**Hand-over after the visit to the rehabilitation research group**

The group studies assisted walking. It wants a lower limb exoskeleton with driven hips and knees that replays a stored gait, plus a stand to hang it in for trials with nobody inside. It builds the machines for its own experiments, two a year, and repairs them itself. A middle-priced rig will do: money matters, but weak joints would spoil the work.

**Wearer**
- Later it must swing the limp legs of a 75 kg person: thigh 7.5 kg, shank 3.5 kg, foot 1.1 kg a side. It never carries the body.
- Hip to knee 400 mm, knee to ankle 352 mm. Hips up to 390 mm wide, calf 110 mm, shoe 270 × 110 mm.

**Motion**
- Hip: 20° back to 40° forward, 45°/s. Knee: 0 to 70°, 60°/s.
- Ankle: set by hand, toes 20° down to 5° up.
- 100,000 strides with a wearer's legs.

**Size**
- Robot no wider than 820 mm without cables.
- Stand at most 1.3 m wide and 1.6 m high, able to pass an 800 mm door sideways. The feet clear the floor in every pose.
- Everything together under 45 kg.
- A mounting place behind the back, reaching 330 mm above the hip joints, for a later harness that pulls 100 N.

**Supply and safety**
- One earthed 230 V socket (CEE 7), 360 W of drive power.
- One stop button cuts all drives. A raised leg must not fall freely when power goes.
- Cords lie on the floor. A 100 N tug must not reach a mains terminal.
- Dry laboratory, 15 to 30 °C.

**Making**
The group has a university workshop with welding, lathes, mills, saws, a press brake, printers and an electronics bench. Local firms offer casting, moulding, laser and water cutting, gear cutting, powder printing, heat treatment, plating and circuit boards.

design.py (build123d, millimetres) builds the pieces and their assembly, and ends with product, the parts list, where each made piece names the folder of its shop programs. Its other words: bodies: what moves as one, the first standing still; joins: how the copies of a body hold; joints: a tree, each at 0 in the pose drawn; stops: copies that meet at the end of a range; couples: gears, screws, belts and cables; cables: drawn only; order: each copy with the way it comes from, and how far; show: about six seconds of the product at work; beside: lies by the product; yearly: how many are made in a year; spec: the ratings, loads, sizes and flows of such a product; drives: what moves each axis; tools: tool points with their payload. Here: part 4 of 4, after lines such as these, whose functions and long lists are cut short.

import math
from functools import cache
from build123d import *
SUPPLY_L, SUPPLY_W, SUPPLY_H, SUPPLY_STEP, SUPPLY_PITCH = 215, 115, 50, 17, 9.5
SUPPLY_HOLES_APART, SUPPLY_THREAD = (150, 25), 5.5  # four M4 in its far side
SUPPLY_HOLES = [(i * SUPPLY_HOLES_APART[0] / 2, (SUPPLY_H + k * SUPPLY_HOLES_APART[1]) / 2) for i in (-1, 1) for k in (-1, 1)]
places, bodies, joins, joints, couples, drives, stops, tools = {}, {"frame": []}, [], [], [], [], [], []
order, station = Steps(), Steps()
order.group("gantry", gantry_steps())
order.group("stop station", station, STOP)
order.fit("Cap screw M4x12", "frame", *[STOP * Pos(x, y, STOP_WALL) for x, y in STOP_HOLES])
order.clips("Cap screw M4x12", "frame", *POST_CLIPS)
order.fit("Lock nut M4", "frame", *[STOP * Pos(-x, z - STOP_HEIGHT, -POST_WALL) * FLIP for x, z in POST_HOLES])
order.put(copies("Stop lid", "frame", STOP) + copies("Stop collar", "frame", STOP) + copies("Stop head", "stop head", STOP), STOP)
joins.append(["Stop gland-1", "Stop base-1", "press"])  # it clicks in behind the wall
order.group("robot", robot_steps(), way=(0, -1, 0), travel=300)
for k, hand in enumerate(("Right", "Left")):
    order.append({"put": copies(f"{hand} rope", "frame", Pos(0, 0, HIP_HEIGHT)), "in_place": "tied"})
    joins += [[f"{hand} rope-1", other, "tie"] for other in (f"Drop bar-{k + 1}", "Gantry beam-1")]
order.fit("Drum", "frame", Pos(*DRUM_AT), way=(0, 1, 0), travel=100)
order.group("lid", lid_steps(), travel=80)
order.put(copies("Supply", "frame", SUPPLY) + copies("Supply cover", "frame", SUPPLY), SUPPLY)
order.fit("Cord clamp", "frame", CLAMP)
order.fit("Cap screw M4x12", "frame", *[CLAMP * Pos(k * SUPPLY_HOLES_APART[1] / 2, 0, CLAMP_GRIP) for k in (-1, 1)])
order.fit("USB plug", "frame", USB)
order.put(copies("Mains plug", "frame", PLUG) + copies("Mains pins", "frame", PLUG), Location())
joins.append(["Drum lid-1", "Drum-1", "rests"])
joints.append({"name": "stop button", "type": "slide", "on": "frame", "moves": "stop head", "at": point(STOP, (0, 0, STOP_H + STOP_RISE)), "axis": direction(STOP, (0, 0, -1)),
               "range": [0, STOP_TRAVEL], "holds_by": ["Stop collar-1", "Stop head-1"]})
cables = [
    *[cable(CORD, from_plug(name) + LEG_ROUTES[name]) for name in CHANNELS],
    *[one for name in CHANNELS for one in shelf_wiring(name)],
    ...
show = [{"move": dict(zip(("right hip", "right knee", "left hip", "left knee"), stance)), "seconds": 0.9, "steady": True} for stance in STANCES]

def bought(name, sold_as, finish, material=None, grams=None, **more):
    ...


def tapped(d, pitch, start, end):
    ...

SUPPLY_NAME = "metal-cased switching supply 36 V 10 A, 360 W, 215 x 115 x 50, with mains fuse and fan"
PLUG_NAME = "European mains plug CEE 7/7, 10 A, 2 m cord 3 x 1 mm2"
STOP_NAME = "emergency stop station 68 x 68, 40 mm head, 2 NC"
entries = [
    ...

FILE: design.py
    bought("Supply", SUPPLY_NAME, "aluminium", "aluminium", 900, threads=[tapped(4, 0.7, (x, SUPPLY_W / 2, z), (x, SUPPLY_W / 2 - SUPPLY_THREAD, z)) for x, z in SUPPLY_HOLES]),
    bought("Cord clip", "nylon P-clip 7 mm, 10 wide, M4, black", "black plastic", "pa6", 0.7, flexible=True),
    bought("USB plug", "moulded type A plug of a 3 m USB lead to mini-B", "black plastic", "PVC", 6),
    bought("Supply cover", SUPPLY_NAME, "clear", "PC", 2.6),
    bought("Mains plug", PLUG_NAME, "black plastic", "PVC", 189),
    bought("Mains pins", PLUG_NAME, "nickel", "brass", 7),
    bought("Stop base", STOP_NAME, "grey plastic", "ABS", 60),
    bought("Stop gland", "push-in cable gland for an M20 entry, cable 6 to 12 mm", "black plastic", "PA6", 10),
    bought("Stop lid", STOP_NAME, "yellow plastic", "ABS", 40),
    bought("Stop collar", STOP_NAME, "black plastic", "PA6", 14),
    bought("Stop head", STOP_NAME, "red plastic", "PA6", 14),
]

product = {
    "name": "Lower limb rehabilitation exoskeleton",
    "yearly": 2,
    "pieces": {name: entry for one in entries for name, entry in one.items()},
    "bodies": bodies,
    "joins": joins,
    "joints": joints,
    "couples": couples,
    "stops": stops,
    # The drives swing a wearer's legs with their own; they do not carry the wearer's body. Guards cover the gears' meshes, but each hood leaves 8 mm open at its inner end; the bevel gears' other teeth run bare.
    "drives": drives,
    "tools": tools,
    # Mains 230 V: earthed plug, three-core cord in a screwed clamp, supply with its own fuse and its case on the earth terminal. The supply lies bare on the floor.
    #   Live and neutral are sleeved a second time from the sheath to under the terminals' cover; the earth core has a loop, and is the last to be strained.
    # 36 V, 10 A: supply, sheathed cord 2 x 1.5 mm2 in the clamp's other groove, board. Two relays in series feed four 4 A fuses, and each fuse one driver (hips 2.7 A at most, knees 1.8).
    #   The main relay closes onto 4.7 ohm, which charges the drivers at 7.7 A; the Nano then closes the second across that resistor.
    #   When the main relay drops, its two poles in series (each 10 A at 30 V DC) cut the feed, and its back contact empties the drivers through 9.4 ohm.
    # 5 V, 0.5 A: converter on the board behind a 1 A fuse, for the Arduino Nano. Step, direction, enable and ground reach each driver by a grey four-core cable.
    #   A Schottky diode after the converter keeps the USB lead's 5 V out of it and the 36 V rail while the mains is off.
    #   A transistor holds all four drivers disabled unless the Nano drives it off.
    # Channels 1 to 4 are left hip, left knee, right hip, right knee, on the board and on the lid alike.
    # Drivers: supply and both phases by a cord 6 x 0.5 mm2; quarter steps. The hips' are set to 2.8 A rms, 4 A peak, and the knees' to 1.5 A rms.
    # Legs: the motor's four leads and the home switch's two end in a socket on the shelf. From its plug a cord 6 x 0.5 mm2, gripped by the shelf's clip
    #   and the lid's gland, runs to a keyed plug on the board.
    # Brakes: each motor's phases pass a relay that is fed from its own driver's supply, and that a capacitor holds in until that driver is dead.
    #   It then shuts each winding on 6.8 ohm (stop button, reset of the Nano, blown fuse, loss of mains), and a raised leg sinks to plumb. Nothing holds it up.
    # Stop button: a cord 4 x 0.75 mm2. Its two closed contacts lie either side of the main relay's coil, which has no other feed; either alone cuts the drives.
    # Home switches: Nano A0 to A3. It homes each joint after a start or a stop, and checks its step count at every pass. It also reads the button and the drivers' bus.
    # Jog and gait are started over the USB lead; after a stop the Nano keeps both relays off until it is started again.
    "cables": cables,
    "order": order,
    "show": show,
    "beside": ["Drum-1", "Supply-1", "Mains plug-1", "USB plug-1"],
    "spec": {"grams": 33000, "volts": 230, "watts": 360},
}
